**Background**

We fit out sewer survey vans, about sixty a year, for town and contract crews. The crews film the main, then come back to inspect the house connections one by one from the cellars. We want a tethered pipe inspection crawler that does both in one run. It carries a pan-and-rotate camera for the main and launches a second camera into the connections.

**Goals**

- Enter mains of 200 mm bore and up, and survey runs of 150 m at 15 m/min or more.
- Pull 100 N of trailing cable in a wet pipe.
- Look ahead, and square at the pipe wall all round.
- Launch into connections of 100 mm bore and up. They leave the main at 35 to 55 degrees, anywhere from nine o'clock over the crown to three o'clock.
- Push the second camera 40 m with 180 N, and bring it home again. Its picture stays upright.
- If power fails, the drive lets go, so that the winch can haul the crawler out.

**Constraints**

- Our surface unit gives 110 V DC and 240 W, through a 6.5 mm tether with two 1 mm² power cores.
- The push cable is 12.7 mm thick and carries its own camera's power and video. Its drum holds 46 m. Its core can be made to order.
- Two 3.2 mm steel ropes take the towing load. The winch slips at 2 kN.
- Length up to 900 mm, to pass a manhole and turn into the channel. Mass up to 25 kg.
- Sewage and grit; IP68, under 5 m of water.
- The nose strikes offset joints with up to 200 N.
- Build cost aim: 15,000 dollars each, with no more than 5,000 dollars of tooling in all.

---

**What a 200 mm pipe leaves**

I start from the smallest main. With tyres of 86 x 17 mm, 117 mm over their outer faces, the wheels ride up on the walls. Their rounded shoulders touch where the pipe's centre lies 7 + √(93² − 51.5²) = 84 mm above the tyres' lowest point. The crown is then at 184 mm.

The launch head needs a parking place. In line ahead of the main camera, head and neck would add about 120 mm to a crawler of 784 mm, which breaks the 900 mm limit. So the head lies back at 30 degrees, in a scoop cut into the main camera's collar. Its highest edge is at 157 mm, 27 mm under the crown.

The push cable has to come through the tractor. Over the top it would use up that height, so it runs through the hull in a wet channel 15 mm wide, open below so that grit washes out. The dry rooms lie on either side, each closed by a side plate.

**Grip, and one motor for six wheels**

Towing asks for 100 N. Launching asks for more: 180 N up a connection at 35 degrees pushes the crawler back with 180 × cos 35° = 147 N, or 6.3 N m at the wheels.

The weight is about 20 kg, or 196 N, so towing needs a grip of 0.51. That settles the hull's material. Aluminium would weigh a third as much and lose that grip; brass C360 gives the weight low down and mills easily.

A motor for each side would steer, but the pipe steers already. One 100 W motor with a 90:1 gearhead drives all three axles through a mitre pair and a 17:40 stage. It gives 8 N m rated and 19.6 m/min. The axles stand 140 mm apart, so gears of 35 teeth and module 1 with three idlers between axles fill the distance exactly, and all axles turn the same way. A belt would need a tensioner in the same sealed room.

An electromagnetic tooth clutch sits before the last stage. It passes 3.4 N m (8 × 17/40) and is rated for 5. Without current it opens, and the winch hauls free wheels. There is no brake: during a launch the motor itself holds the crawler, as far as the wheels grip.

The ropes hook on an 8 mm rod through both plates, with the eyes close beside them. At 2 kN each side bends the rod with 1,000 N × 3 mm / 50 mm³ = 60 MPa.

**Pushing a stiff cable and bending it**

Each feed wheel has a sprung roller above it, pressed with two springs of 60 N. Two driven wheels would need a grip of 90/120 = 0.75 for 180 N; four need 0.38. I take four, toothed and grooved so that the cable wedges in. They are geared together and driven by a 60 W motor that gives 220 N. A fifth wheel, with magnets on its shaft, counts the cable.

To reach nine and three o'clock something must roll about the cable. The chute alone cannot, because the parked head lies in the collar's scoop and would run into the collar. So the whole nose rolls: sled, camera and chute. It hangs on a hollow sleeve of 22 mm with a 13.6 mm bore for the cable, in two bronze-bushed lugs 60 mm apart.

A 200 N knock at the front rollers puts 200 × 407/60 = 1,360 N on the front bush, or 6 MPa. It bends the plain tube with 200 × 342/892 = 77 MPa; with the groove for the nose's lead I estimate 100 MPa. The nose weighs some 4 kg. Even 40 mm off its axis that is 1.6 N m, against 3.6 N m from the roll motor. A slip ring feeds the nose.

The chute tilts from 30 to 65 degrees on a pin in two sheet arms, after 45 mm of feed has cleared the head from its scoop. An M6 spindle works it, 50 mm below the pin. It locks itself and gives 9 N m; I estimate 5 N m for the bent cable.

At 65 degrees the cable bends to about R70. A solid 3 mm glass core would strain 1.5/70 = 2.1 %. I ask for seven stranded rods of 1.2 mm, at 0.9 %.

**Two cameras**

The main camera's fork turns in two 6804 bearings, 170 degrees either way, and its head pans 135 degrees either way. That covers the wall with twisting leads and stop pins, so these axes need no slip ring. The rotate drive has 0.55 N m for about 1.4 kg, which 10 mm off its axis takes 0.14 N m. The pan drive has 0.3 N m for 0.4 kg, which 20 mm off takes 0.08 N m.

The launch head is 58 mm across, on a close-wound spring neck. A motor to level its picture would need another gear and a sensor. A 75 g brass weight does it with about 10 mN m, against 0.5 mN m of slip-ring drag.

**Keeping sewage out, at sixty a year**

The tooling limit rules out castings, so the pieces are mostly milled, turned, hobbed or laser-cut. Only the tyres need a mould. Side plates and nose box close metal to metal over O-rings of 1.5 mm in grooves 1.15 mm deep, a squeeze of 23 %. Hull and nose are purged with gas, and a gauge in each watches the charge. Shaft seals act both ways. Motors, clutch, slip rings, bearings, cameras and connectors are bought.

The tether drops 2.2 A × 5.3 Ω = 12 V, and a potted converter makes 36 V in the hull. Leads run forward over the feed motor's bracket and through a covered duct, clear of the gears.

Assembly begins with feed train, motors and boards in the open hull. Axles follow, then the plates. The finished nose slides in from the front, its slip-ring rotor first, and two screwed collars hold it. The push cable is threaded and the head screwed on. Then come deck, rollers, housings and wheels. For service, the nose comes out the same way once the head is off and the collars are freed, and worn bushes press out.

**Where I stand**

- 200 mm main: met, with 27 mm over the parked head.
- 150 m run: supply met; the cable's drag is to be tested. Missed with the push cable threaded if its drum stays at the manhole, because the 46 m must then serve main and connection together. A question to the buyer: may the drum hold at least 150 + 40 = 190 m, if the drag allows, or do combined runs end at 46 m?
- 15 m/min: met, 19.6.
- 100 N pull: to be tested. The drive gives 8/0.043 = 186 N; wet grip decides.
- View ahead: met, the nose bar and its rollers stay 41 mm below the window's axis.
- View all round: the camera sees the whole wall in mains up to about 400 mm, where a quarter roll of the nose uncovers the floor that the sled hides. Missed in larger ones for that strip of floor. Square to the wall: met within about 8 degrees in a 200 mm main. Missed in larger ones, where the camera stands well below the pipe's centre: at 400 mm it looks up to 38 degrees off square. Larger mains need a driven carriage that lifts the roll axis near the pipe's centre, for the view and for the nose's roll, and runs free without power; its drive, tipping and mass have to be worked out.
- 35 to 55 degrees: the chute covers 30 to 65. Entry from a 200 mm main is to be tested: after its 45 mm of feed the head is only 5 mm under the crown, and at the side it meets the wall sooner, so its nose must be in the connection before the chute tilts.
- Nine to three o'clock: the nose rolls that far in mains of 200 to about 400 mm. Entry at the sides is to be tested, since the roll axis lies 19 mm below the pipe's centre in a 200 mm main and 128 mm below it in a 400 mm one. In a 200 mm pipe the parked head meets the wall at about 105 degrees. Missed in much larger mains: the front rollers' corners swing 71 mm from the roll axis, which is 65 mm up, so one strikes the flatter floor within the first 30 degrees of roll.
- 100 mm connections: a 58 mm head enters; bends are to be tested.
- 180 N push: the drive gives 220 N at the feed wheels. What the pressure rollers' 13 N, the bend in the chute and the cable drawn up behind leave of it has to be worked out. Missed to the side as modelled, where wet wheels can't be counted on to hold the crawler without a brace. Grip on the cable, the 40 m reach and the return are to be tested.
- Upright picture: met on level runs; steep ones to be tested.
- Haul-out: met with the launch head home, wheels free and 60 MPa in the rod, or 120 if one rope takes all, where 303 yields at some 200. If power fails with the head up a connection, the chute stays locked and the unpowered feed drags on the cable; that case is to be tested.
- 110 V, 240 W: met with the 36 V rail held to 5 A, or 180 W, 26 W lost in the tether and a converter of at least 180/214 = 84 % efficiency. Wheels, feed and electronics all at full load would want more than 5 A, so the controller never drives wheels and feed together: while the feed runs, the wheel motor only holds.
- Cable, drum and ropes: fitted as given.
- 900 mm: met, 784. 25 kg: met by estimate as modelled, about 20; brace, coupling and carriage must share the other 5.
- IP68 at 5 m: to be tested.
- 200 N knock: the sleeve takes it with about 100 MPa, half the yield of 304. The leg between sleeve and sled and the sheet arms are to be tested. Missed for the roll gears as modelled: a knock from below on one roller twists the nose with 200 × 0.032 = 6.4 N m, more than the roll drive's peak of 4.2 N m, and raises the 900 MPa on their flanks to 900 × √(6.4/4.2) = 1,110 MPa. Between roll motor and pinion there must be a coupling that slips above the 1.6 N m that the nose needs, but before the gears suffer; its setting has to follow from the wear test of hardened ones.
- Cost and tooling: not costed; parts, assembly and the tyre mould have to be priced before release. Sheet parts, bar stock, one module for the spur gears and a single mould serve both aims.

My doubts:

- A launch to the side at full push may slide the crawler back or roll it up the wall. It takes a grip of 147/196 = 0.75, too much to expect in a wet pipe, so the tractor needs a brace against the wall that lets go without power; its force has to be worked out, with the pull of the push cable that the feed draws up from behind.
- The roll gears on sleeve and pinion are soft stainless, and their flanks see some 900 MPa at peak. Such steel starts to yield there at some 400 MPa, and the nose's own 1.6 N m already gives 900 × √(1.6/4.2) = 556 MPa. Both need hardened teeth, and then a wear test.
- Tyres run 0.5 mm from the plates, and the sled turns 1 mm ahead of the front tyres, so grit will rub there. Tyres cut back on their inner faces and a shorter sled must widen both gaps; a trial in grit has to set by how much.
- One plate hangs 4.5 mm above a flat floor. In larger mains the carriage must lift it clear.
- The cable's core needs a bend-life trial.

**Short of height, grip and cable**

The model that follows has no carriage, slipping coupling, brace, hardened roll gears or wider gaps at the tyres yet. All five hold up its release; the drum waits for the buyer's answer.

design.py (build123d, millimetres) builds the pieces and their assembly, and ends with product, the parts list, where each made piece names the folder of its shop programs. Its other words: bodies: what moves as one, the first standing still; joins: how the copies of a body hold; joints: a tree, each at 0 in the pose drawn; stops: copies that meet at the end of a range; loops: pins that close a linkage; couples: gears, screws, belts and cables; rolls: how it runs on the floor; springs: their two ends; cables: drawn only; order: each copy with the way it comes from, and how far; show: about six seconds of the product at work; along: threaded on before the wire is fixed; yearly: how many are made in a year; spec: the ratings, loads, sizes and flows of such a product; drives: what moves each axis; tools: tool points with their payload. Part 1 of 5:

FILE: design.py
"""Six-wheel sewer crawler with a pan-and-rotate mainline camera and a lateral launch camera."""
from functools import cache
from math import acos, atan2, cos, degrees, hypot, pi, radians, sin, sqrt, tan

from build123d import *

# The middle axle stands at x = 0, the nose points to -x, the near side is -y.

# ---- Fits and threads
PRESS = 0.03                    # a pressed shaft is this much over its hole
SEAT = 0.01                     # a bearing's housing is this much under its ring
RUN = 0.05                      # a running shaft is this much under its hole
GASKET, GASKET_GAP = 0.5, 0.4   # flat gaskets, free and squeezed
CORD, CORD_W, CORD_DEPTH = 1.5, 2.1, 1.15       # O-rings between faces that close metal to metal, and their groove
X_RING, X_RING_W, X_RING_RISE, X_RING_LIP = 1.78, 2.1, 3.1, 0.2     # X-rings on shafts: section; the groove's width, and its floor's and its lips' diameter over the shaft's
PITCH = {2: 0.4, 2.5: 0.45, 3: 0.5, 4: 0.7, 5: 0.8, 6: 1, 8: 1.25, 10: 1.5, 12: 1.5}
CLEAR = {2: 2.4, 2.5: 2.9, 3: 3.4, 4: 4.5, 5: 5.5}
COUNTERBORE = {2.5: 5, 3: 6, 4: 7.5, 5: 9.5}
SUNK_HEAD = 2.24                # ISO 10642 head, in diameters
MODULE, BACKLASH = 1, 0.08      # all spur gears

# ---- Wheels
AXLE_Z, AXLE_PITCH, AXLE_D = 43, 140, 10
AXLES = [-AXLE_PITCH, 0, AXLE_PITCH]
TYRE_D, TYRE_W, TYRE_Y, KNOBS, KNOB_H, KNOB_W = 86, 17, 50, 36, 1.4, 4
HUB_D, HUB_IN, HUB_SEAT, HUB_OUT, HUB_NOSE = 58, 42.5, 50.3, 58, 61
AXLE_END, AXLE_FLAT, AXLE_THREAD, FLAT_START = 58.3, 4.1, 10, HUB_SEAT - 0.5     # the hub is clamped on the axle's end
KEY, KEY_L, LONG_KEY_L, KEY_SEAT, KEYWAY = 3, 6, 18, 3.2, 6.4       # DIN 6885 A 3 x 3

# ---- Side plates, hooks and tail
PLATE_IN, PLATE_OUT, PLATE_LOW, PLATE_TOP = 34, 48, 12, 74
PLATE_OUTLINE = [(-183, 26), (-169, PLATE_LOW), (245, PLATE_LOW), (263, 30), (263, 47), (240, PLATE_TOP), (-169, PLATE_TOP), (-183, 60)]
BEVEL_H, BEVEL_ANGLE = 11, 30
WELL_R, WELL_Y, BOSS_R = 45.5, 41, 14
BUSH_D, SEAL_D, SEAL_Y = 13, 22, 40
SCREW_SEAT = 42.6
LOW_ROW, TOP_ROW, RIM_ROW = 17, 69, 55
TAIL_SCREWS = [(216, LOW_ROW), (76, TOP_ROW), (185, TOP_ROW), (233, 32), (233, 63)]
PLATE_SCREWS = {-1: [(-64, LOW_ROW), (76, LOW_ROW)] + TAIL_SCREWS, 1: TAIL_SCREWS}
KEEL_END, KEEL_Y, KEEL_Z, KEEL_REBATE = 136, 24, 4.5, 15.5     # the far plate's flange under the motor rooms
KEEL_SCREWS, UNDER_HOOK = [(x, 8.6) for x in (-147, -110, -72, -34, 4, 44, 84, 122)], (-70.5, RIM_ROW)
WELL_SCREWS = {s: own + [(20, TOP_ROW), (140, TOP_ROW), (148, LOW_ROW)] for s, own in (     # behind the wheels
    (-1, [(-159.5, 23.5), (-159.5, 62.5), (-122.5, LOW_ROW), (-122.5, 64), (-17.5, LOW_ROW), (-17.5, TOP_ROW), (20, LOW_ROW)]),
    (1, KEEL_SCREWS + [(-148, 59.5), (-126, RIM_ROW), (-106, RIM_ROW), UNDER_HOOK, (-32, TOP_ROW)]))}
PLATE_DOWELS, DOWEL_D, DOWEL_L, DOWEL_SEAT = {-1: [(-100, LOW_ROW), (195, LOW_ROW)], 1: [(-92, RIM_ROW), (195, LOW_ROW)]}, 4, 10, 6
PIN_D, PIN_L = 3, 6                     # small dowels and stop pins
CHANNEL_RAIL, CHANNEL_RAIL_T, CHANNEL_RAIL_SCREWS = (-169, -40, 63.5, PLATE_TOP), 2, [(-83 + k * 37.5, 69) for k in (-1, 0, 1)]
HOOK_AT, HOOK_T = (-70.5, 50.5), 3
HOOK_HOLES = [(x, z) for x in (-12.5, 12.5) for z in (-7.5, 7.5)]
TAIL_ROLLER, BRIDLE_Y = (255.5, 33.5), 31
TAIL_ROD_D, TAIL_ROD_THREAD, TAIL_WASHER_T, EYE_D, EYE_W = 8, 11, 1, 14, 5
TAIL_SPACER, TAIL_SPACER_L = (TAIL_ROD_D + 0.2, 10.5), 2 * BRIDLE_Y - EYE_W - 0.4
ROLLER_D, ROLLER_W, ROLLER_BUSH_D, ROLLER_BUSH_L = 26, 5, 8, 5.4

# ---- Hull
HULL_Y = PLATE_IN
HULL_TIP, HULL_FRONT, HULL_DECK, HULL_STEP, HULL_REAR = -164.5, -152, -39, 239.5, 250
NEAR_RIM_Y, NEAR_RIM_Z, FAR_RIM_Y, FAR_RIM_Z, TROUGH_Z, TAIL_Z = -23, 68, 25, 63, 51, 64
RIM_DIP, RIM_DIP_Z = (-141, -75), 59
ROOM_LOW, ROOM_TOP, MOTOR_CEILING = 15, 62.5, 48.5
TRAIN_FLOOR, FEED_FLOOR, MOTOR_FLOOR, FAR_FLOOR, BOARD_FLOOR, DUCT_FLOOR = -25.5, -17.5, -22.8, 10, 15, 17.5
CHANNEL_Y, CHANNEL_Z, WET_FLOOR, DRAIN, TAIL_SLOT = 7.5, 56, 39, (10, 112), 168
BRIDGE_Z, RAMP_X, RAMP_Z = 52, 149, 46      # the wet channel's floor stays above the rear axle's bore, and drops behind it
CROSS_WAY, SOCKET, GLAND = (157, 30.5), (-22.5, 50), (22.5, 50)
TAIL_VALVE, CHUCK_ROOM = (244.5, -26), 16.5     # hull and control case are scalloped round the valve, for a charging chuck or a socket

# ---- Wheel drive
DRIVE_TEETH, PINION_TEETH, GEAR_W, GEAR_Y = 35, 20, 6.5, 27.2
KEY_Y, CLIP_Y, CLIP_W = GEAR_Y + GEAR_W / 2 + 0.2, GEAR_Y - 0.55, 1.05      # groove for a DIN 6799 8 clip
DRIVEN_HUB_D, DRIVEN_HUB_Y = 17, GEAR_Y + GEAR_W - LONG_KEY_L - 2
LONG_KEY_Y = DRIVEN_HUB_Y + 1 + LONG_KEY_L / 2
IDLERS = [k * DRIVE_TEETH * MODULE for k in (-3, -2, -1, 1, 2, 3)]
STUD_D, STUD_L, STUD_SHANK, STUD_SEAT, IDLER_BORE = 8, 7, 6, 5.5, 10
COUNTER_Z, DRIVE_Y, CLUTCH_TEETH, DRIVEN_TEETH = 32, -6.5, 17, 40
COUNTER_X = -sqrt(((DRIVEN_TEETH + CLUTCH_TEETH) * MODULE / 2) ** 2 - (AXLE_Z - COUNTER_Z) ** 2)
MITRE_TEETH, DRIVE_MITRE, FEED_MITRE = 20, (1.25, 15, 8), (1, 12, 6)    # module, mounting distance, bore
DRIVE_FACE, DRIVE_BRACKET_T, DRIVE_BRACKET_H, DRIVE_BRACKET_EDGE, DRIVE_BRACKET_GAP = -49.5, 8, 32, 9, 18
DRIVE_PILOT, DRIVE_BUSH_L, DRIVE_LEG_END = 16, 6, PLATE_IN - 0.1
DRIVE_BOLTS = [(DRIVE_Y + 13 * cos(radians(a)), COUNTER_Z + 13 * sin(radians(a))) for a in (45, 135, 225, 315)]
DRIVE_BRACKET_SCREWS = [(DRIVE_FACE + DRIVE_BRACKET_T / 2, COUNTER_Z + k * 3.6) for k in (-1, 1)]
DRIVE_DOWELS = [(DRIVE_FACE + DRIVE_BRACKET_T / 2, COUNTER_Z + k * 12.5) for k in (1, -1)]      # both in the far plate; the upper one also in the near wall
CLUTCH_D, CLUTCH_GAP, CLUTCH_END, CLUTCH_ANCHOR = 34, 23, 26.8, -20
GUARD_T, GUARD_Y, GUARD_LOW, GUARD_SCREWS = 2, GEAR_Y - 2.5, 45.5, [(-12.5, 50.5), (12.5, 50.5)]

# ---- Cable feed
ROLL_Z, CABLE_D = 65, 12.7
FEED_Z, FEED_FIRST, FEED_PITCH, FEED_W, FEED_Y = 51, 21, 23, 14, FEED_FLOOR - 0.3
STATIONS = [FEED_FIRST + k * FEED_PITCH for k in range(5)]      # four driven wheels and the counter
FEED_CENTRES = PINION_TEETH * MODULE
FEED_IDLERS = [(x + FEED_PITCH / 2, FEED_Z - sqrt(FEED_CENTRES ** 2 - (FEED_PITCH / 2) ** 2)) for x in STATIONS[:4]]
INPUT_Z = 29
INPUT_X = FEED_IDLERS[-1][0] + sqrt(FEED_CENTRES ** 2 - (FEED_IDLERS[-1][1] - INPUT_Z) ** 2)
FEED_MOTOR_Y, FEED_FACE, FEED_BRACKET_T, UPPER_FLOOR, SMALL_BOLTS = FAR_FLOOR + 0.2 + FEED_MITRE[1], 101, 7, 17, 8.5
FEED_FOOT, FEED_FOOT_T, FEED_SHELF, SMALL_PILOT = (96, 130), 5, (43.5, 46.5), 10
FEED_BRACKET_SCREWS, FEED_DOWELS = ([(STATIONS[4] + k * FEED_PITCH / 2, z) for k in (-1, 1)] for z in (50, 57.5))
PINCH_Z, PINCH_D, PINCH_W, PINCH_PIN, PINCH_PIN_L, PINCH_LIFT, PINCH_BITE = 80, 22, 14, 4, 35, 1, 0.3
PIN_SLOT, PIN_SLOT_Y, PINCH_BORE = PINCH_PIN + 0.2, PINCH_PIN_L / 2 + 1.3, 7
SPRING_Y, SPRING_D, SPRING_WIRE, SPRING_L, SPRING_FREE = 13, 7, 1.2, 16, 21         # 60 N each
SPRING_FOOT, ADJUSTER_D, ADJUSTER_TRAVEL = PINCH_Z + PINCH_PIN / 2, 10, 2.5         # a set screw over each spring takes up wear
FEED_SHAFT_D, FEED_BORE, FEED_BUSH_L, TIP_D, TIP_BUSH = 8, 12, 6, 6, (8, 6.5)
FEED_GROOVE = (12.7, 5.4)       # narrower than the cable, which wedges on the teeth: distance from the axis, radius
FEED_FLAT, MAGNET_DISC, MAGNETS, SENSOR = 3, 16, 5, (128, 55)

# ---- Deck, upper housings and top skid
DECK_T, HOUSING_L, HOUSING_Y, HOUSING_H, HOUSING_BEVEL = 4, 138, 42, 30, 10
CAP_X, CASE_X, CAP_Z, TONGUE_Y = 30, 171, PLATE_TOP + DECK_T, 23
HOUSING_SCREWS = [((k - 1.5) * 37.5, y) for k in range(4) for y in (-37.5, 37.5)]
HOUSING_SEAT, SCALLOP_X, SCALLOP_Z, SCALLOP_Y = 17, -30.5, -35, 40.5
CASE_ROOM, LID, LID_T, CASE_CEILING = (-37, 47, -24, 24), (-46, 56, -33, 33), 2.5, 23
LID_SCREWS = [(x, y) for x in (-40, -10, 20, 50) for y in (-28, 28)] + [(-41, 0), (51, 0)]
CASE_TAIL, CASE_PLUG = 82, (16, 10)
SKID_W, SKID_T, SKID_Z, SKID_BENDS, SKID_ENDS, SKID_ANGLE = 36, 4, CAP_Z + HOUSING_H, (-47, 287), (-64, 308), 28
SKID_SCREWS = [(x, y) for x in (-27, 225) for y in (-10, 10)]

# ---- Roll
SLEEVE_D, SLEEVE_BORE, SLEEVE_FRONT, SLEEVE_REAR, SLEEVE_TAIL_D, SPIGOT_D = 22, 13.6, -184, -12, 16, 24
LUGS, LUG_T, LUG_Y, LUG_TOP, LUG_BEVEL, LUG_BORE, COLLAR_L, COLLAR_D = (-122, -62), 10, 14.7, 80, 7, 25, 14, 27
THRUST_X = (LUGS[0] - COLLAR_L - 0.15, LUGS[1] + LUG_T + 0.15)
COLLAR_SCREWS, COLLAR_SINK = (-45, 0, 45), 0.3      # round from the top, tapped into the sleeve
FLARE_X, FLARE_RISE, MOUTH_X, MOUTH_W = -133, 3.8, -165, 14     # the bore rises toward the open mouth, so that the bending cable bears only on the rollers
SLEEVE_TEETH, ROLL_TEETH, ROLL_GEAR_X, ROLL_GEAR_W = 28, 24, HULL_FRONT - 0.3, 6.5
ROLL_MOTOR, ROLL_FACE, WALL_BUSH = (21, 26), -141, (9.5, 6)
ROLL_BOLTS = [(ROLL_MOTOR[0] + k * SMALL_BOLTS, ROLL_MOTOR[1]) for k in (-1, 1)]
PINION_HUB, PINION_BUSH, PINION_BOSS = (10, 6), (13, 5), (19, 15.5)             # the pinion's outer bearing: diameters and lengths
ROLL_CASE_T, ROLL_CASE_ROOM, ROLL_CASE_Y, ROLL_BACK_T, ROLL_PLAY = 10.3, 8.2, 18, 2, 0.3
ROLL_CASE_CROWN = [(s * ROLL_CASE_Y, ROLL_Z + ROLL_CASE_Y, 17.5) for s in (1, -1)]
ROLL_CASE_SCREWS, ROLL_CASE_DOWELS = [(3, 18), (-13, 29), (28, 53)], [(-6, 22), (28, 44)]
ROLL_BACK_SCREWS = [(-14.8, 54), (14.8, 54)]
RING_X, RING_D, RING_ROTOR_D, RING_FLOOR, RING_ROOM_Y = -36, 27, 21.5, 52, 15
RING_SCREW, RING_LEAD, LEAD_SEAL_D = (-24, 22), (-26, 59.6), 5
LEAD_D, LEAD_FLOOR, LEAD_W = 2.8, 7.7, 3.2                                      # the nose's lead and its groove

# ---- Nose frame
LAUNCH_AT, LAUNCH = (-197, 69), 30                      # where the launch line starts, and its slope
TILT = 35
YOKE_FRONT, YOKE_BACK, YOKE_Y, YOKE_LOW, YOKE_TOP, YOKE_HUB, YOKE_LEG_Y, YOKE_LUG_Y = SLEEVE_FRONT, -166, 24.5, 49, 72, 15.5, 5.5, (16, 20)
YOKE_FEET, ARM_SCREWS = [(-206, 0), (-192, 0)], [(-179, 59), (-171, 66)]
LEAD_EXIT, LEAD_CLIP, CLIP_DROP = -171, (-181, 44.5), 5.5
LOOM_D, LOOM_CLIP, LOOM_RISE = 7, (32.5, 50), 8         # the clip on the leads in the hull, where they enter their duct
EAR, BACK_ROLLER, TAB = (-190, 89), (-171, 80.5), (-250, 54.5)      # the chute turns on the ear pin
EAR_PIN, EAR_PIN_L, EAR_ROLLER_D, BACK_ROLLER_D = 5, 55, 10, 12
EAR_ROLLER_L, EAR_WASHER_T, EAR_SPACER_L = 25, 1, 8     # the ear roller runs between two bright washers and two spacers
ARM_T, ARM_Y, ARM_ROOT, ARM_LOW, ARM_TOP, ARM_JOGGLE, ARM_FOOT_Y = 2, 31, 54, 61, 78, -204, 23
FLOOR_Z, FLOOR_T, FLOOR_Y, FLOOR_ENDS = 23, 12, 34, (-416, -184)
RAIL_T, RAIL_H, RAIL_Z, RAIL_JOGGLE, RAIL_FRONT_Y, NOSE_ROLLER_X = 4, 14, 16, -381, 25, -464
RAIL_SUNK, RAIL_REAR, RAIL_FRONT = (-366, -328, -290, -261, -232), (-205, -191), (-442, -429)
TIE_D, TIE_THREAD = 7, 9.5
CHEEK_T, CHUTE_Y, CHEEK_HOLE = 2, 22, (-21, 14.5)
CHEEK_SCREWS, LEVER_SCREWS = [(10, -9), (33, -13)], [(3.5, -21.5), (25.5, -21.5)]        # along and across the chute
CHUTE_L, CHUTE_TOP, CHUTE_LOW, CHUTE_LIP, RIB_L, RIB_LOW = 46, -2, -17, 8, 29, -26
TILT_SCREW, TILT_FACE, LEVER_LEAN, PRONG = (15, 39), -235, TILT / 2, (14, 4.5)
NUT_X, NUT_L, NUT_Y, NUT_PIN_L = -193, 8, CHUTE_Y - TILT_SCREW[0] - 0.3, 5
LEVER_Y = 2 * TILT_SCREW[0] - CHUTE_Y                   # the lever and the far cheek stand on either side of the nut
STAY, STAY_FOOT = (NUT_X + NUT_L / 2 + 0.2, YOKE_FRONT), (-204, 32)                      # the block that bears the screw's free end
STAY_SCREWS, STAY_SINK = [(x, TILT_SCREW[0]) for x in (-200, -191)], 5.5

# ---- Mainline camera: collar and box, from the collar's rear face on the camera's axis
CAMERA_Z, COLLAR_X, COLLAR_R, COLLAR_LIP, COLLAR_FACE, FLANGE_R, FLANGE_FRONT = 70, -280, 42.5, -35, -28, 39.5, -41
COLLAR_FOOT = FLOOR_Z - CAMERA_Z
COLLAR_FEET = [(-14, y) for y in (-17, 17)]
RIM_SCREWS, RIM_SCREW_X = [a for b in (-30, 0, 33, 57) for a in (b, 180 - b)], -31.5
FLANGE_BEVEL = (3, 4.5)                                 # its rise and length; a small screw sits in it ahead of each upper rim screw
FLANGE_SCREWS = [(y, z) for y in (-25.5, 25.5) for z in (-25.5, 25.5)]
SPINDLE_TEETH, ROTATE_TEETH, ROTATE_W, ROTATE_Y, ROTATE_FACE, GEAR_FLOOR = 34, 17, 4, -6, -14, -16.5
ROTATE_MOTOR = (ROTATE_Y, -sqrt(((SPINDLE_TEETH + ROTATE_TEETH) * MODULE / 2) ** 2 - ROTATE_Y ** 2))
MINI_D, MINI_L, MINI_BOLTS, WIRE_WINDOW, WIRE_WAY = 16, 34, 5.5, (14, -28), 10
BOX_Y, BOX_TOP, BOX_RIDGE, BOX_STEP, BOX_END, BOX_FLOOR, BOX_EARS = 27, -20, 24, 50, 59, 46, 4.5
BOX_SPLIT, TILT_FLOOR, TILT_BOLTS, LEAD_PLUGS = 2, 37, 6.5, [(22, y, -37) for y in (-13, -7, -1)]
BOX_ROOM, BOX_RIM = (3 - BOX_Y, BOX_Y - 3, COLLAR_FOOT + 4.5, BOX_TOP - 2.5), BOX_TOP + 2
COLLAR_BLANK, FORK_BLANK = (-8.5, 39), 52               # small screws in spare holes: on the collar's shoulder, on top of the fork
BOX_SCREWS = [(y, z) for y in (-30.5, 30.5) for z in (-42, -26)]
NOSE_VALVE, NOSE_SOCKET, NOSE_PLUG_L = (-11, -33), (-19.5, -39), 19

# ---- Mainline camera: fork and head, from the pan axis
PAN_X, FORK_FRONT, FORK_WAIST, FORK_REAR, FORK_FRONT_R, FORK_R, FORK_END = -421, 47.5, 67, 95, 30, 33, 98.5
FORK_IN, FORK_OUT, FORK_H, FORK_TIP, COVER_T, COVER_TIP = 23, 35.1, 43, -38, 2.5, 11
COVER_SCREWS = [(x, z) for x in (-17, 17, 42, 75) for z in (-17.5, 17.5)] + [(93, -12), (93, 12), (-23, 0)]
FORK_SCREWS, FORK_SCREW_SEAT = [(x, s * z) for x, z in ((53, 14.5), (85, 11)) for s in (-1, 1)], FORK_OUT - 5
FORK_DOWELS, STOP_SINK = [(62, 15), (90, -3)], 2.7
ROTATE_STOP, PAN_STOP = (19, 170), (12, 135)            # the pin's radius, and its swing either way
SPINDLE_SCREWS = [(y, z) for y in (-9, 9) for z in (-26.5, 26.5)]
FORK_ROOM, PAN_FLOOR, PAN_GEAR_W, PAN_SEAL_Y = (36, 44), 31.5, 3, FORK_IN + 0.6
PAN_GEARS = [k * PINION_TEETH * MODULE for k in range(4)]
HEAD_R, HEAD_Y, HEAD_FACE, HEAD_JOINT, HEAD_TAPER, HEAD_REAR, HEAD_ROOM, HEAD_FLOOR = 33, 22, -41, -25, 18, 36, (32, 42), 30
BEZEL_SCREWS = [(y, z) for y in (-9, 9) for z in (-26, 26)]
WINDOW_D, WINDOW_T, LAMP_D, LAMP_BORE, LAMP_T, LAMP_SEAT = 32, 3, 28, 13, 1, 6.5

# ---- Lateral head, along its axis from the tail cone's small end
PROBE_S, PROBE_R, PROBE_CONE, PROBE_BARREL, PROBE_L, PROBE_FACE_R = 68, 29, 13, 58, 68, 17.5
WINDOW_RING_T, WINDOW_NOTCHES, SHELL_HOLES = 2, 6, [(-21.5, 0), (21.5, 0)]
PROBE_LAND, PROBE_THREAD, PROBE_SPIGOT, PROBE_RINGS = 52, 50, 29, (15, 18.5)
NECK_D, NECK_WIRE, NECK_PITCH, NECK_TURNS, NECK_STUB = 22, 3, 3.1, 15, 11
FERRULE_R, FERRULE_TAPER, FERRULE_STUB, CABLE_END, CABLE_THREAD = 10, 15, 7, (13.2, 2), (10, 7)
NECK_GLAND, CAPSULE_Z, SONDE_Z, SONDE = 8, 3, -39.5, (10, 18)
WEIGHT_R, WEIGHT_H = (12.5, 23.2), 18                   # 75 g
CARRIER_LOW, CARRIER_TOP, CARRIER_R, CARRIER_SCREWS = 31.5, 34, 21, [(0, -10), (0, 10)]
LEVEL_BEARINGS, KEEPER_T, KEEPER_SCREWS, KEEPER_WAY = (19, 24), 0.5, [(0, -17), (0, 17)], 5.2
WEIGHT_SCREWS = [(17 * cos(radians(a)), 17 * sin(radians(a))) for a in (140, 220)]

# ---- Boards: length, width, mounting holes
BOARD_T, SPACER_L = 1.6, 3
HULL_BOARD = (60, 36, [(x, y) for x in (-26, 26) for y in (-14, 14)])
HULL_BOARD_AT, DRIVE_BOARD_TAB = (195, 42.5), (14, 23.5)
CONVERTER, CONVERTER_FLOOR, GAP_PAD, GAP_PAD_X = (39, 23, 7), -10, (34, 18), -5
CONTROL_BOARD = (78, 42, [(x, y) for x in (-35, 35) for y in (-17, 17)])
CONTROL_BOARD_X = 5
CAMERA_BOARD = (34, 42, [(0, -17), (0, 17)], WIRE_WAY)

WAYS = {"+X": (1, 0, 0), "-X": (-1, 0, 0), "+Y": (0, 1, 0), "-Y": (0, -1, 0), "+Z": (0, 0, 1), "-Z": (0, 0, -1)}
OUT = {-1: "-Y", 1: "+Y"}
UP, DOWN = (Align.CENTER, Align.CENTER, Align.MIN), (Align.CENTER, Align.CENTER, Align.MAX)
CUT = Mode.SUBTRACT


# ======================================================================== Places, sketches and holes
def at(x, y, z, way="+Z", spin=0):
    """A place whose z axis points along `way`."""
    return Location(Plane((x, y, z), x_dir=(0, 1, 0) if "X" in way else (1, 0, 0), z_dir=WAYS[way])) * Rot(0, 0, spin)


def spots(way, level, points):
    """Places on the face that looks along `way`; each point gives the other two coordinates."""
    k = "XYZ".index(way[1])
    return [at(*p[:k], level, *p[k:], way) for p in points]


def both(level, points):
    """Places on the near and on the far side."""
    return [p for s in (-1, 1) for p in spots(OUT[s], s * level, points)]


def on_plates(level, points):
    """The same, where each side has points of its own."""
    return [p for s in (-1, 1) for p in spots(OUT[s], s * level, points[s])]


def side(y):
    """The sketch plane (x, z) at y; it looks toward -y."""
    return Plane.XZ.offset(-y)


def polar(r, angle):
    return r * cos(radians(angle)), r * sin(radians(angle))


def on_chute(s, n=0):
    """(x, z) from the launch line's start, of a point s along it and n above it."""
    return tuple(a + b for a, b in zip(polar(s, 180 - LAUNCH), polar(n, 90 - LAUNCH)))


def polygon(points):
    """A polygon's face; a corner with a third number is rounded to that radius."""
    if sum(p[0] * q[1] - q[0] * p[1] for p, q in zip(points, points[1:] + points[:1])) < 0:
        points = points[::-1]
    face = Face(Wire.make_polygon([p[:2] for p in points]))
    for p in points:
        if len(p) > 2:
            face = face.fillet_2d(p[2], [face.vertices().sort_by_distance((*p[:2], 0))[0]])
    return face


def outline(points, mode=Mode.ADD):
    add(polygon(points), mode=mode)


def window(u0, u1, v0, v1, r=0, mode=Mode.ADD):
    """Sketches a rectangle between its edges."""
    with Locations(((u0 + u1) / 2, (v0 + v1) / 2)):
        size = abs(u1 - u0), abs(v1 - v0)
        RectangleRounded(*size, r, mode=mode) if r else Rectangle(*size, mode=mode)


def discs(points, d, mode=Mode.ADD):
    with Locations(*points):
        Circle(d / 2, mode=mode)


def slot(a, b, width, mode=Mode.ADD):
    with Locations(((a[0] + b[0]) / 2, (a[1] + b[1]) / 2)):
        SlotCenterToCenter(hypot(b[0] - a[0], b[1] - a[1]), width, rotation=degrees(atan2(b[1] - a[1], b[0] - a[0])), mode=mode)


def stop_groove(r, swing):
    """Sketches the arc in which a stop pin swings either way from +x."""
    width = PIN_D + 0.2
    discs([(0, 0)], 2 * r + width)
    discs([(0, 0)], 2 * r - width, CUT)
    outline([(0, 0), polar(3 * r, swing), (-4 * r, 0), polar(3 * r, -swing)], CUT)
    discs([polar(r, swing), polar(r, -swing)], width)


def drill(places, d, depth, lead=0):
    """Holes down from each place, with a lead-in chamfer if one is given."""
    with Locations(*places):
        Cylinder(d / 2, depth, align=DOWN, mode=CUT)
        if lead:
            Cone(d / 2, d / 2 + lead, lead, align=DOWN, mode=CUT)


def tap(places, d, depth):
    """Blind threads, with the tap drill's run-out below."""
    drill(places, d, depth)
    drill(places, round(d - PITCH[d], 2), depth + 2 * PITCH[d])


def countersink(places, d, depth):
    drill(places, CLEAR[d], depth, (SUNK_HEAD * d - CLEAR[d]) / 2)


def counterbore(places, d, head, depth):
    drill(places, COUNTERBORE[d], head)
    drill(places, CLEAR[d], depth)


def cord_groove(plane, loop):
    """The groove for an O-ring along a loop, in the face that lies in the plane."""
    path = polygon(loop).outer_wire()
    with BuildSketch(plane) as groove:
        add(Face(path.offset_2d(CORD_W / 2)))
        add(Face(path.offset_2d(-CORD_W / 2)), mode=CUT)
    extrude(groove.sketch, CORD_DEPTH, both=True, mode=CUT)


def x_ring_seat(places, shaft, start, wall):
    """A shaft's way through a wall, with a seat for its X-ring `start` below the face; a bush or a motor's face closes the seat."""
    drill(places, shaft + X_RING_RISE, start + X_RING_W)
    drill(places, shaft + X_RING_LIP, wall)


def x_ring_groove(place, shaft):
    """A closed groove for an X-ring, down from a place in a bore."""
    drill([place], shaft + X_RING_RISE, X_RING_W)


def turned(profile, axis="Z", mode=Mode.ADD):
    """Revolves (radius, length) points; a corner with a third number is chamfered by that much."""
    points = []
    for before, p, after in zip(profile[-1:] + profile, profile, profile[1:] + profile[:1]):
        for q in (before, after) if len(p) > 2 else ():
            f = p[2] / hypot(q[0] - p[0], q[1] - p[1])
            points.append((p[0] + (q[0] - p[0]) * f, p[1] + (q[1] - p[1]) * f))
        points += [p] * (len(p) == 2)
    with BuildSketch(Plane.XZ if axis == "Z" else Plane.XY) as section:
        outline(points if axis == "Z" else [p[::-1] for p in points])
    revolve(section.sketch, Axis.Z if axis == "Z" else Axis.X, mode=mode)


def ring(bore, d, length, edge=0.3, start=0):
    """A turned ring or pin, its edges broken."""
    c = (edge,) if edge else ()
    inner = c if bore and d - bore > 6 * edge else ()
    turned([(bore / 2, start, *inner), (d / 2, start, *c), (d / 2, start + length, *c), (bore / 2, start + length, *inner)])


def flat_of(d):
    """How far from its axis a shaft's flat lies."""
    return {3: 1, 6: 2.5, 8: 3.3, 10: AXLE_FLAT, 12: 5}[d]


def flat(d, start, end):
    """Mills the flat on the +x side of a shaft along z."""
    with Locations((flat_of(d) + d / 2, 0, (start + end) / 2)):
        Box(d, 2 * d, abs(end - start), mode=CUT)


def d_hole(d, start, end):
    """The broached hole for a shaft with a flat."""
    with BuildSketch(Plane.XY.offset(start)) as hole:
        Circle(d / 2 + 0.02)
        window(flat_of(d) + 0.02, d, -d, d, mode=CUT)
    extrude(hole.sketch, end - start, mode=CUT)


def half_tooth(teeth, module, r, backlash=BACKLASH):
    """Half the angle that an involute tooth spans at radius r."""
    involute = lambda a: tan(a) - a
    base = teeth * module / 2 * cos(radians(20))
    return degrees((pi / 2 - backlash / module) / teeth + involute(radians(20)) - involute(acos(min(1, base / r))))


def gear(teeth, start, width):
    """Involute spur teeth along z, the first one on +x."""
    pitch = teeth * MODULE / 2
    root, tip = pitch - 1.25 * MODULE, pitch + MODULE
    foot = max(root, pitch * cos(radians(20)))
    with BuildSketch(Plane.XY.offset(start)) as wheel:
        with BuildLine():
            for k in range(teeth):
                point = lambda r, way, tooth=k: polar(r, 360 / teeth * tooth + way * half_tooth(teeth, MODULE, r))
                for way in (-1, 1):
                    ThreePointArc(point(foot, way), point((foot + tip) / 2, way), point(tip, way))
                    if foot > root:
                        Line(point(root, way), point(foot, way))
                Line(point(tip, -1), point(tip, 1))
                Line(point(root, 1), point(root, -1, k + 1))
        make_face()
    extrude(wheel.sketch, width)


def meshed(spin, a, teeth_a, b, teeth_b):
    """How gear b stands when it meshes with gear a, whose first tooth points along `spin`."""
    line = degrees(atan2(b[1] - a[1], b[0] - a[0]))
    return (line + 180 + (line - spin) * teeth_a / teeth_b + 180 / teeth_b) % (360 / teeth_b)


def k_factor(t, r):
    return 0.38 if r <= t else 0.43


def allowance(angle, t, r):
    return radians(abs(angle)) * (r + k_factor(t, r) * t)


def joggle(offset, angle, t):
    """Two opposite bends of radius t: the distance between their lines, and the length that they use up."""
    a = radians(angle)
    slope = (offset - 3 * t * (1 - cos(a))) / sin(a)
    return slope + allowance(angle, t, t), 2 * allowance(angle, t, t) + slope - 3 * t * sin(a) - slope * cos(a)


def fold(blank, t, base, bends):
    """Adds a blank of thickness t, folded on lines x = const: (x, angle, radius). The face at x = base stays flat."""
    def strip(x0, x1):
        return blank & Face.make_rect(abs(x1 - x0), 1000).moved(Pos((x0 + x1) / 2, 0))

    zones = sorted((x, allowance(angle, t, r) / 2, angle, r) for x, angle, r in bends)
    parts, ends = [], []
    for way in (-1, 1):
        own, place = [z for z in zones[::way] if (z[0] - base) * way > 0], Location()
        stops = [x - way * half for x, half, _, _ in own] + [way * 1000]
        ends.append(stops[0])
        for (x, half, angle, r), start, end in zip(own, stops, stops[1:]):
            span = strip(x - 0.001, x + 0.001).bounding_box()
            section = Face(Wire.make_polygon([(start, y, z) for y, z in ((span.min.Y, 0), (span.max.Y, 0), (span.max.Y, t), (span.min.Y, t))]))
            centre = Pos(start, 0, t + r if angle > 0 else -r)
            parts.append(Solid.revolve(section, abs(angle), Axis(centre.position, (0, -way * angle, 0))).moved(place))
            place = place * centre * Rot(0, -way * angle, 0) * centre.inverse() * Pos(-2 * way * half, 0, 0)
            parts += [Solid.extrude(f, (0, 0, t)).moved(place) for f in strip(x + way * half, end).faces()]
    add([Solid.extrude(f, (0, 0, t)) for f in strip(*ends).faces()] + parts)


# ======================================================================== Tractor
def roll_idler_at():
    """The idler between the roll pinion and the sleeve's gear, as (y, z)."""
    a, b = (SLEEVE_TEETH + ROLL_TEETH) * MODULE / 2, (ROLL_TEETH + PINION_TEETH) * MODULE / 2
    dy, dz = ROLL_MOTOR[0], ROLL_MOTOR[1] - ROLL_Z
    y, z = polar(a, degrees(atan2(dz, dy) - acos((a * a + dy * dy + dz * dz - b * b) / (2 * a * hypot(dy, dz)))))
    return y, z + ROLL_Z


ROLL_IDLER = roll_idler_at()
AXLE_SPOTS = [(x, AXLE_Z) for x in AXLES]
IDLER_SPOTS = [(x, AXLE_Z) for x in IDLERS]
FEED_SPOTS = [(x, FEED_Z) for x in STATIONS]
HULL_BOARD_SCREWS = [(HULL_BOARD_AT[0] + x, HULL_BOARD_AT[1] + z) for x, z in HULL_BOARD[2]]
HOOK_SCREWS = [(HOOK_AT[0] + x, HOOK_AT[1] + z) for x, z in HOOK_HOLES]
# The dry rooms behind each side plate: floor, windows (x0, x1, z0, z1, radius), rounds (centres, diameter)
BOARD_ROOM, DRIVEN_ROOM = [(149, 226.5, 23.5, 62, 5), (215, 245, 43.5, 56.5, 4.2)], (DRIVEN_TEETH + 2) * MODULE + 1.4
ROOMS = {
    -1: [(TRAIN_FLOOR, [], [(AXLE_SPOTS + IDLER_SPOTS, 39), (DRIVE_BRACKET_SCREWS[:1], 9)]),            # wheel gears
         (FEED_FLOOR, [(FEED_FIRST, INPUT_X, 34, FEED_Z, 5), (STATIONS[4], 160, 50, 61, 5)],            # feed gears
          [(FEED_SPOTS + FEED_IDLERS + [(INPUT_X, INPUT_Z)], 23.2)]),
         (-BOARD_FLOOR, BOARD_ROOM, []),                                                                # power board
         (CONVERTER_FLOOR, [(173.5, 216.5, 29, 56, 4.2)], [])],                                         # converter
    1: [(MOTOR_FLOOR, [(ROLL_FACE, -35, ROOM_LOW, MOTOR_CEILING, 6)], []),                              # drive motor
        (FEED_FLOOR, [(-60, -9, ROOM_LOW, 46, 6)], []),                                                 # mitre gears
        (DRIVE_BRACKET_EDGE - 0.5, [], [([(COUNTER_X, COUNTER_Z)], CLUTCH_D + 1)]),                     # clutch
        (FAR_FLOOR, [(ROLL_FACE - 3.5, ROLL_FACE + 12, ROOM_LOW - 0.4, ROOM_LOW + 6.1, 3.2)], []),      # relief at the roll motor
        (FAR_FLOOR, [(18, 133, ROOM_LOW, 45, 5)], []),                                                  # feed motor
        (UPPER_FLOOR, [(24, 132, 30, ROOM_TOP, 5), (120, 160, 50, ROOM_TOP, 5)], []),                   # cable way
        (BOARD_FLOOR, BOARD_ROOM, []),                                                                  # drive board
        (DUCT_FLOOR, [(-34, 36, 54.5, ROOM_TOP, 3.2)], []),                                             # the leads' duct, behind the driven gear's guard
        (FAR_RIM_Y + 2.5, [(-64, -22, 51.5, 58, 3.2), (-64, -52, 44, 58, 3.2)], []),                    # and on over the clutch, to the motors
        (GUARD_Y, [], [(AXLE_SPOTS[1:2], DRIVEN_ROOM)]),                                                # driven gear
        (DRIVEN_HUB_Y - 0.3, [(-18, 0, 34, 46, 4.2)], [(AXLE_SPOTS[1:2], DRIVEN_HUB_D + 2)])]}          # and its hub
# The O-ring round each side's rooms; every screw and dowel stands outside it
CORD_LOW, CORD_TOP, CORD_KEEL, CORD_RIM, CORD_DUCT = 21, ROOM_TOP + 2.3, 12.2, MOTOR_CEILING + 2.3, 60.3
CORD_TAIL = [(228.8, CORD_LOW, 7), (228.8, 41.2, 4.5), (247.3, 41.2, 6.5), (247.3, 58.8, 6.5), (230, 58.8, 4.5), (224, CORD_TOP, 7)]
CORD_LOOPS = {
    -1: [(-161.8, CORD_LOW, 21.5), (106, CORD_LOW, 5), (113, 15.1, 12), (128, 15.1, 12), (135, CORD_LOW, 5), *CORD_TAIL,
         (-114, CORD_TOP, 6), (-122.5, 58, 5), (-131, CORD_TOP, 6), (-161.8, CORD_TOP, 21.5)],
    1: [(-147.6, CORD_KEEL, 6), (131, CORD_KEEL, 7), (140, CORD_LOW, 5), *CORD_TAIL, (12, CORD_TOP, 8), (4, 67, 20), (-4, 67, 20), (-12, CORD_TOP, 8),
        (-33, CORD_TOP, 5), (-37.5, CORD_DUCT, 4.5), (-66.3, CORD_DUCT, 5), (-66.3, CORD_RIM, 4.3), (-147.6, CORD_RIM, 6)]}


def room(windows, rounds):
    for w in windows:
        window(*w)
    for centres, d in rounds:
        discs(centres, d)


def make_hull():
    """Brass gear body: a dry room behind each side plate, and between them a wet channel for the push cable, open below the feed wheels."""
    with BuildPart() as hull:
        with BuildSketch(side(HULL_Y)):
            outline([(HULL_REAR, PLATE_LOW), (HULL_REAR, TAIL_Z), (HULL_STEP, TAIL_Z), (HULL_STEP, PLATE_TOP), (HULL_DECK, PLATE_TOP),
                     (HULL_DECK, NEAR_RIM_Z), (HULL_TIP, NEAR_RIM_Z), (HULL_TIP, PLATE_LOW)])
        extrude(amount=2 * HULL_Y)
        for floor, w in ((FAR_RIM_Z, (-180, HULL_DECK, 0, 40)), (RIM_DIP_Z, (*RIM_DIP, 0, 40)), (TROUGH_Z, (-180, HULL_DECK, NEAR_RIM_Y, FAR_RIM_Y, 5)),
                         (RING_FLOOR, (-60, SLEEVE_REAR + 2, -RING_ROOM_Y, RING_ROOM_Y, 4.2)), (TROUGH_Z, (-60, SLEEVE_REAR + 2, -6.2, 6.2, 4.2)),
                         (CHANNEL_Z, (-30, 200, -CHANNEL_Y, CHANNEL_Y)), (BRIDGE_Z, (STATIONS[4], 200, -CHANNEL_Y, CHANNEL_Y)),
                         (RAMP_Z, (RAMP_X, 200, -CHANNEL_Y, CHANNEL_Y, 4.2)), (0, (*DRAIN, -CHANNEL_Y, CHANNEL_Y, 6)),
                         (WET_FLOOR, (STATIONS[0] - 13.7, STATIONS[4] + 15, -CHANNEL_Y, CHANNEL_Y, 4.2)),
                         (0, (TAIL_SLOT, 270, -CHANNEL_Y, CHANNEL_Y, 6)), (0, (-180, HULL_FRONT, NEAR_RIM_Y, 50, 6))):
            with BuildSketch(Plane.XY.offset(floor)):
                window(*w)
            extrude(amount=LUG_TOP, mode=CUT)
        with BuildSketch(side(HULL_Y)):     # land for the far plate's screws
            window(HULL_FRONT, KEEL_END, KEEL_Z, PLATE_LOW)
        extrude(amount=HULL_Y - KEEL_Y)
        for x in LUGS:      # seats of the roll sleeve's bushes
            with BuildSketch(Plane.YZ.offset(x)):
                outline([(-LUG_Y, TROUGH_Z), (LUG_Y, TROUGH_Z), (LUG_Y, LUG_TOP - LUG_BEVEL), (LUG_Y - LUG_BEVEL, LUG_TOP),
                         (LUG_BEVEL - LUG_Y, LUG_TOP), (-LUG_Y, LUG_TOP - LUG_BEVEL)])
            extrude(amount=LUG_T)
            drill([at(x, 0, ROLL_Z, "-X")], LUG_BORE, LUG_T)
        # Roll drive in the front wall, and the slip ring's anchor
        drill([at(HULL_FRONT, *ROLL_MOTOR, "-X")], *WALL_BUSH, 0.3)
        x_ring_seat([at(HULL_FRONT, *ROLL_MOTOR, "-X")], 6, WALL_BUSH[1], 12)
        counterbore(spots("-X", HULL_FRONT, ROLL_BOLTS), 2.5, 3, 12)
        drill([at(HULL_FRONT, *ROLL_IDLER, "-X")], STUD_SHANK, STUD_SEAT, 0.3)
        tap(spots("-X", HULL_FRONT, ROLL_CASE_SCREWS), 3, 7)
        drill(spots("-X", HULL_FRONT, ROLL_CASE_DOWELS), PIN_D - PRESS, PIN_L / 2 + 0.6)
        tap(spots("+Z", PLATE_TOP, [RING_SCREW]), 3, 5.5)
        # Tail: tether socket, gland and purge valve
        drill(spots("+X", HULL_REAR, [SOCKET, GLAND]), 12, 12)
        drill(spots("+Z", PLATE_TOP, [TAIL_VALVE]), CHUCK_ROOM, PLATE_TOP - TAIL_Z)
        drill(spots("+Z", TAIL_Z, [TAIL_VALVE]), 5, 12)
        for s in (-1, 1):
            for floor, windows, rounds in ROOMS[s]:
                with BuildSketch(side(floor)):
                    room(windows, rounds)
                extrude(amount=-s * 60, mode=CUT)
        for s in (-1, 1):
            cord_groove(side(s * HULL_Y), CORD_LOOPS[s])
        tap(on_plates(HULL_Y, PLATE_SCREWS), 4, 8.5)
        tap(on_plates(HULL_Y, WELL_SCREWS), 3, 6)
        tap(both(BOARD_FLOOR, HULL_BOARD_SCREWS), 3, 4.5)
        drill(on_plates(HULL_Y, PLATE_DOWELS), DOWEL_D - PRESS, DOWEL_SEAT + 0.6)
        drill(both(HULL_Y, [TAIL_ROLLER]), EYE_D + 2, EYE_W + 1)        # room for the bridle's eyes
        drill(spots("-Y", -HULL_Y, AXLE_SPOTS), AXLE_D + 0.6, 2 * HULL_Y)
        drill(spots("-Y", -HULL_Y, [CROSS_WAY]), 12, 2 * HULL_Y)
        # Wheel drive
        drill(spots("-Y", TRAIN_FLOOR, [(COUNTER_X, COUNTER_Z)]), 8, 10)
        countersink(spots("-Y", TRAIN_FLOOR, DRIVE_BRACKET_SCREWS), 3, 4)
        drill(spots("-Y", TRAIN_FLOOR, DRIVE_DOWELS[:1]) + spots("+Y", UPPER_FLOOR, FEED_DOWELS), PIN_D - PRESS, PIN_L / 2 + 0.6)
        # Feed: an X-ring at the wet end of each bore with a bush behind it, the tips' bushes and the idlers' studs
        drill(spots("-Y", FEED_FLOOR, FEED_SPOTS), FEED_BORE, FEED_BUSH_L, 0.3)
        x_ring_seat(spots("-Y", FEED_FLOOR, FEED_SPOTS), FEED_SHAFT_D, FEED_BUSH_L, 12)
        drill(spots("-Y", CHANNEL_Y, FEED_SPOTS), TIP_BUSH[0], TIP_BUSH[1] + 0.5)
        drill(spots("-Y", FEED_FLOOR, [(INPUT_X, INPUT_Z)]), 8, 30, 0.3)
        drill(spots("-Y", FEED_FLOOR, FEED_IDLERS), STUD_SHANK, STUD_SEAT + 1, 0.3)
        tap(spots("-Y", FEED_FLOOR, [SENSOR]) + spots("+Y", UPPER_FLOOR, FEED_BRACKET_SCREWS + [LOOM_CLIP]), 3, 6)
        # The leads' duct: its guard, and the slip ring's sealed lead
        tap(spots("+Y", GUARD_Y, GUARD_SCREWS), 3, 5)
        drill(spots("+Y", DUCT_FLOOR, [RING_LEAD]), LEAD_SEAL_D, 4)
    return hull.part


def make_cord_ring(loop):
    """An O-ring as it lies in its groove; z = 0 is the face."""
    path = polygon(loop).outer_wire().moved(Pos(0, 0, -CORD_DEPTH / 2))
    with BuildPart() as seal:
        with BuildSketch(Plane(path @ 0, x_dir=(0, 0, 1), z_dir=path % 0)):
            Circle(CORD / 2)
        sweep(path=path)
    return seal.part


def guard_blank():
    """Stands between the driven gear and the leads' duct."""
    with BuildSketch() as blank:
        discs(AXLE_SPOTS[1:2], DRIVEN_ROOM - 0.6)
        outline([(-30, GUARD_LOW + 9), (-16, GUARD_LOW + 1.5), (0, GUARD_LOW), (30, GUARD_LOW), (30, 80), (-30, 80)], Mode.INTERSECT)
        discs(AXLE_SPOTS[1:2], DRIVEN_HUB_D + 2, CUT)
        discs(GUARD_SCREWS, CLEAR[3], CUT)
    return blank.sketch


def make_lead_guard():
    with BuildPart() as guard:
        extrude(guard_blank(), GUARD_T)
        countersink(spots("-Z", 0, GUARD_SCREWS), 3, GUARD_T)
    return guard.part


def make_side_plate(s):
    """Bevelled side plate with a well for each wheel; it closes the hull and carries the axles."""
    inward, bevel = OUT[-s], BEVEL_H * tan(radians(BEVEL_ANGLE))
    with BuildPart() as plate:
        with BuildSketch(side(s * PLATE_IN)):
            outline(PLATE_OUTLINE)
        extrude(amount=-s * (PLATE_OUT - PLATE_IN))
        with BuildSketch(Plane.YZ):
            for z, way in ((PLATE_TOP, -1), (PLATE_LOW, 1)):
                outline([(s * PLATE_OUT, z), (s * (PLATE_OUT - bevel), z), (s * PLATE_OUT, z + way * BEVEL_H)])
        extrude(amount=300, both=True, mode=CUT)
        with BuildSketch(side(s * WELL_Y)):
            discs(AXLE_SPOTS, 2 * WELL_R)
            window(-200, AXLES[0], 0, 90)
            discs(AXLE_SPOTS, 2 * BOSS_R, CUT)
        extrude(amount=-s * 10, mode=CUT)
        if s > 0:       # a flange as thick as the wells, for the screws along the motor rooms' lower edge
            with BuildSketch(side(PLATE_IN)):
                ramp = lambda x, way: [(x, KEEL_Z), (x + way * 4, PLATE_LOW, 8.5), (x + way * 12, PLATE_LOW), (x + way * 12, PLATE_LOW + 1)]
                outline(ramp(HULL_FRONT, -1)[::-1] + ramp(KEEL_END, 1))
            extrude(amount=PLATE_IN - WELL_Y)
            with BuildSketch(side(WELL_Y)):
                window(AXLES[0], AXLES[2], KEEL_Z, KEEL_REBATE)
                discs([UNDER_HOOK], 8.5)
            extrude(amount=-10, mode=CUT)
        drill(spots(OUT[s], s * PLATE_OUT, AXLE_SPOTS), SEAL_D, PLATE_OUT - SEAL_Y, 0.3)
        drill(spots(OUT[s], s * PLATE_OUT, AXLE_SPOTS), BUSH_D, 14)
        counterbore(spots(OUT[s], s * PLATE_OUT, PLATE_SCREWS[s]), 4, PLATE_OUT - SCREW_SEAT, 14)
        countersink(spots(OUT[s], s * WELL_Y, WELL_SCREWS[s]), 3, 7)
        tap(spots(OUT[s], s * PLATE_OUT, HOOK_SCREWS), 4, 8.5)
        drill(spots(OUT[s], s * PLATE_OUT, [TAIL_ROLLER]), TAIL_ROD_D + 0.1, 14, 0.3)
        drill(spots(inward, s * PLATE_IN, PLATE_DOWELS[s]), DOWEL_D + RUN, DOWEL_L - DOWEL_SEAT + 0.5)
        tap(spots("+Z", PLATE_TOP, [(mid + x, y) for mid in (CAP_X, CASE_X) for x, y in HOUSING_SCREWS if y * s > 0]), 3, 10)
        if s < 0:
            drill(spots(inward, s * PLATE_IN, IDLER_SPOTS), STUD_SHANK, STUD_SEAT, 0.3)
        else:
            drill(spots(inward, s * PLATE_IN, [(COUNTER_X, COUNTER_Z)]), 9, STUD_SEAT, 0.3)
            drill(spots(inward, PLATE_IN, DRIVE_DOWELS), PIN_D + RUN, PIN_L / 2 + 0.5, 0.3)
            tap(spots(inward, PLATE_IN, CHANNEL_RAIL_SCREWS), 3, 4.8)
    return plate.part


def make_near_side_plate():
    return make_side_plate(-1)


def make_far_side_plate():
    return make_side_plate(1)


def channel_rail_blank():
    with BuildSketch() as blank:
        window(*CHANNEL_RAIL, 1)
        discs(CHANNEL_RAIL_SCREWS, CLEAR[3], CUT)
    return blank.sketch

def make_channel_rail():
    """Strip along the top of the far plate's inner face."""
    with BuildPart() as rail:
        extrude(channel_rail_blank(), CHANNEL_RAIL_T)
        countersink(spots("+Z", CHANNEL_RAIL_T, CHANNEL_RAIL_SCREWS), 3, CHANNEL_RAIL_T)
    return rail.part


def hook_blank():
    with BuildSketch() as blank:
        outline([(-19.5, -15.5, 3), (19.5, -15.5, 3), (19.5, 23.5), (9.5, 23.5), (9.5, 14.5, 1.5), (-19.5, 14.5, 2)])
        with Locations((5.5, 23.5)):
            add(Face(Wire([Edge.make_circle(14, end_angle=180), Edge.make_line((-14, 0), (14, 0))])))
        slot((5, 20), (5, 26), 9, CUT)
        discs(HOOK_HOLES, CLEAR[4], CUT)
    return blank.sketch


def make_hook():
    with BuildPart() as hook:
        extrude(hook_blank(), HOOK_T)
    return hook.part


def make_tyre():
    """Round-shouldered tyre with two staggered rows of knobs."""
    def casing(d, shoulder):
        with BuildSketch(Plane.XZ) as section:
            outline([(HUB_D / 2, -TYRE_W / 2, 1.5), (d / 2, -TYRE_W / 2, shoulder), (d / 2, TYRE_W / 2, shoulder), (HUB_D / 2, TYRE_W / 2, 1.5)])
        return section.sketch

    with BuildPart() as tyre:
        for way in (-1, 1):
            with BuildSketch():
                with PolarLocations(TYRE_D / 2 - 1, KNOBS, start_angle=way * 90 / KNOBS):
                    Rectangle(10, KNOB_W)
            extrude(amount=way * 6)
        revolve(casing(TYRE_D, 7), Axis.Z, mode=Mode.INTERSECT)
        revolve(casing(TYRE_D - 2 * KNOB_H, 7.5), Axis.Z)
    return tyre.part


def make_hub():
    """Disc hub; z is the distance from the tractor's middle."""
    r = HUB_D / 2 - 0.02
    with BuildPart() as hub:
        turned([(0, HUB_SEAT), (25, HUB_SEAT), (25, HUB_IN, 0.5), (r, HUB_IN, 0.5), (r, HUB_OUT, 0.5), (12.5, HUB_OUT), (8.5, HUB_NOSE), (0, HUB_NOSE)])
        d_hole(AXLE_D, HUB_SEAT, AXLE_END)
        drill([Pos(0, 0, HUB_NOSE)], 6.4, HUB_NOSE - AXLE_END)
    return hub.part


def make_axle():
    """A flat and a thread for each wheel; on the near side a raised seat for its gear, on the far side the driven gear's long keyseat.
    Its skin is hardened, for the bushes and seals that run on it."""
    with BuildPart() as axle:
        ring(0, AXLE_D - RUN, 2 * AXLE_END, 0.5, -AXLE_END)
        ring(0, AXLE_D + PRESS, GEAR_W, 0, -GEAR_Y - GEAR_W)
        turned([(r, -CLIP_Y + way * CLIP_W / 2) for r, way in ((4, -1), (6, -1), (6, 1), (4, 1))], mode=CUT)
        for s, y, length in ((-1, KEY_Y, KEY_L), (1, LONG_KEY_Y, LONG_KEY_L)):
            with BuildSketch(Plane.YZ.offset(KEY_SEAT)):
                with Locations((0, s * y)):
                    SlotOverall(length, KEY, rotation=90)
            extrude(amount=KEY, mode=CUT)
            flat(AXLE_D, s * FLAT_START, s * AXLE_END)
            tap([at(0, 0, s * AXLE_END, "+Z" if s > 0 else "-Z")], 6, AXLE_THREAD)
    return axle.part


@cache
def make_sleeve(bore, d, length):
    """A plain turned bush or spacer."""
    with BuildPart() as sleeve:
        ring(bore, d, length)
    return sleeve.part


def make_axle_bush():
    return make_sleeve(AXLE_D, BUSH_D + PRESS, SEAL_Y - PLATE_IN)


def make_countershaft_bush():
    return make_sleeve(6, 9 + PRESS, 5)


def keyed_bore(start, end):
    drill([Pos(0, 0, end)], AXLE_D, end - start, 0.3)
    with BuildSketch(Plane.XY.offset(start)) as keyway:
        window(0, KEYWAY, -KEY / 2, KEY / 2)
    extrude(keyway.sketch, end - start, mode=CUT)


def make_axle_gear():
    """Pressed on its seat, which bears the torque; the key only clocks it."""
    with BuildPart() as wheel:
        gear(DRIVE_TEETH, 0, GEAR_W)
        keyed_bore(0, GEAR_W)
    return wheel.part


def make_driven_gear():
    """Takes the torque of all six wheels into the middle axle; its long key bears 90 MPa at the rated 8 N m."""
    with BuildPart() as wheel:
        gear(DRIVEN_TEETH, GEAR_Y, GEAR_W)
        turned([(0, DRIVEN_HUB_Y), (DRIVEN_HUB_D / 2, DRIVEN_HUB_Y, 0.3), (DRIVEN_HUB_D / 2, GEAR_Y), (0, GEAR_Y)])
        keyed_bore(DRIVEN_HUB_Y, GEAR_Y + GEAR_W)
    return wheel.part


def make_plain_gear(teeth, width, bore):
    with BuildPart() as wheel:
        gear(teeth, 0, width)
        drill([Pos(0, 0, width)], bore, width, 0.3)
    return wheel.part


def make_d_gear(teeth, width, bore):
    with BuildPart() as wheel:
        gear(teeth, 0, width)
        d_hole(bore, 0, width)
    return wheel.part


def make_drive_idler():
    return make_plain_gear(DRIVE_TEETH, GEAR_W, STUD_D)


def make_feed_idler():
    return make_plain_gear(PINION_TEETH, GEAR_W, IDLER_BORE)


def make_roll_idler():
    return make_plain_gear(ROLL_TEETH, ROLL_GEAR_W, IDLER_BORE)


def make_idler_bush():
    """In the hardened idlers of feed and roll."""
    return make_sleeve(STUD_D, IDLER_BORE + PRESS, GEAR_W)


def make_roll_pinion():
    """Its hub runs in the roll case and the motor's shaft in the hull's wall: these two bushes share the tooth force, 320 N at most."""
    r, length = (PINION_HUB[0] - RUN) / 2, PINION_HUB[1]
    with BuildPart() as pinion:
        gear(PINION_TEETH, 0, ROLL_GEAR_W)
        turned([(0, -length), (r, -length, 0.5), (r, 0), (0, 0)])
        d_hole(6, -length, ROLL_GEAR_W)
    return pinion.part


def make_pinion_bush():
    return make_sleeve(PINION_HUB[0], PINION_BUSH[0] + PRESS, PINION_BUSH[1])


def make_wall_bush():
    return make_sleeve(6 + RUN, WALL_BUSH[0] + PRESS, WALL_BUSH[1])
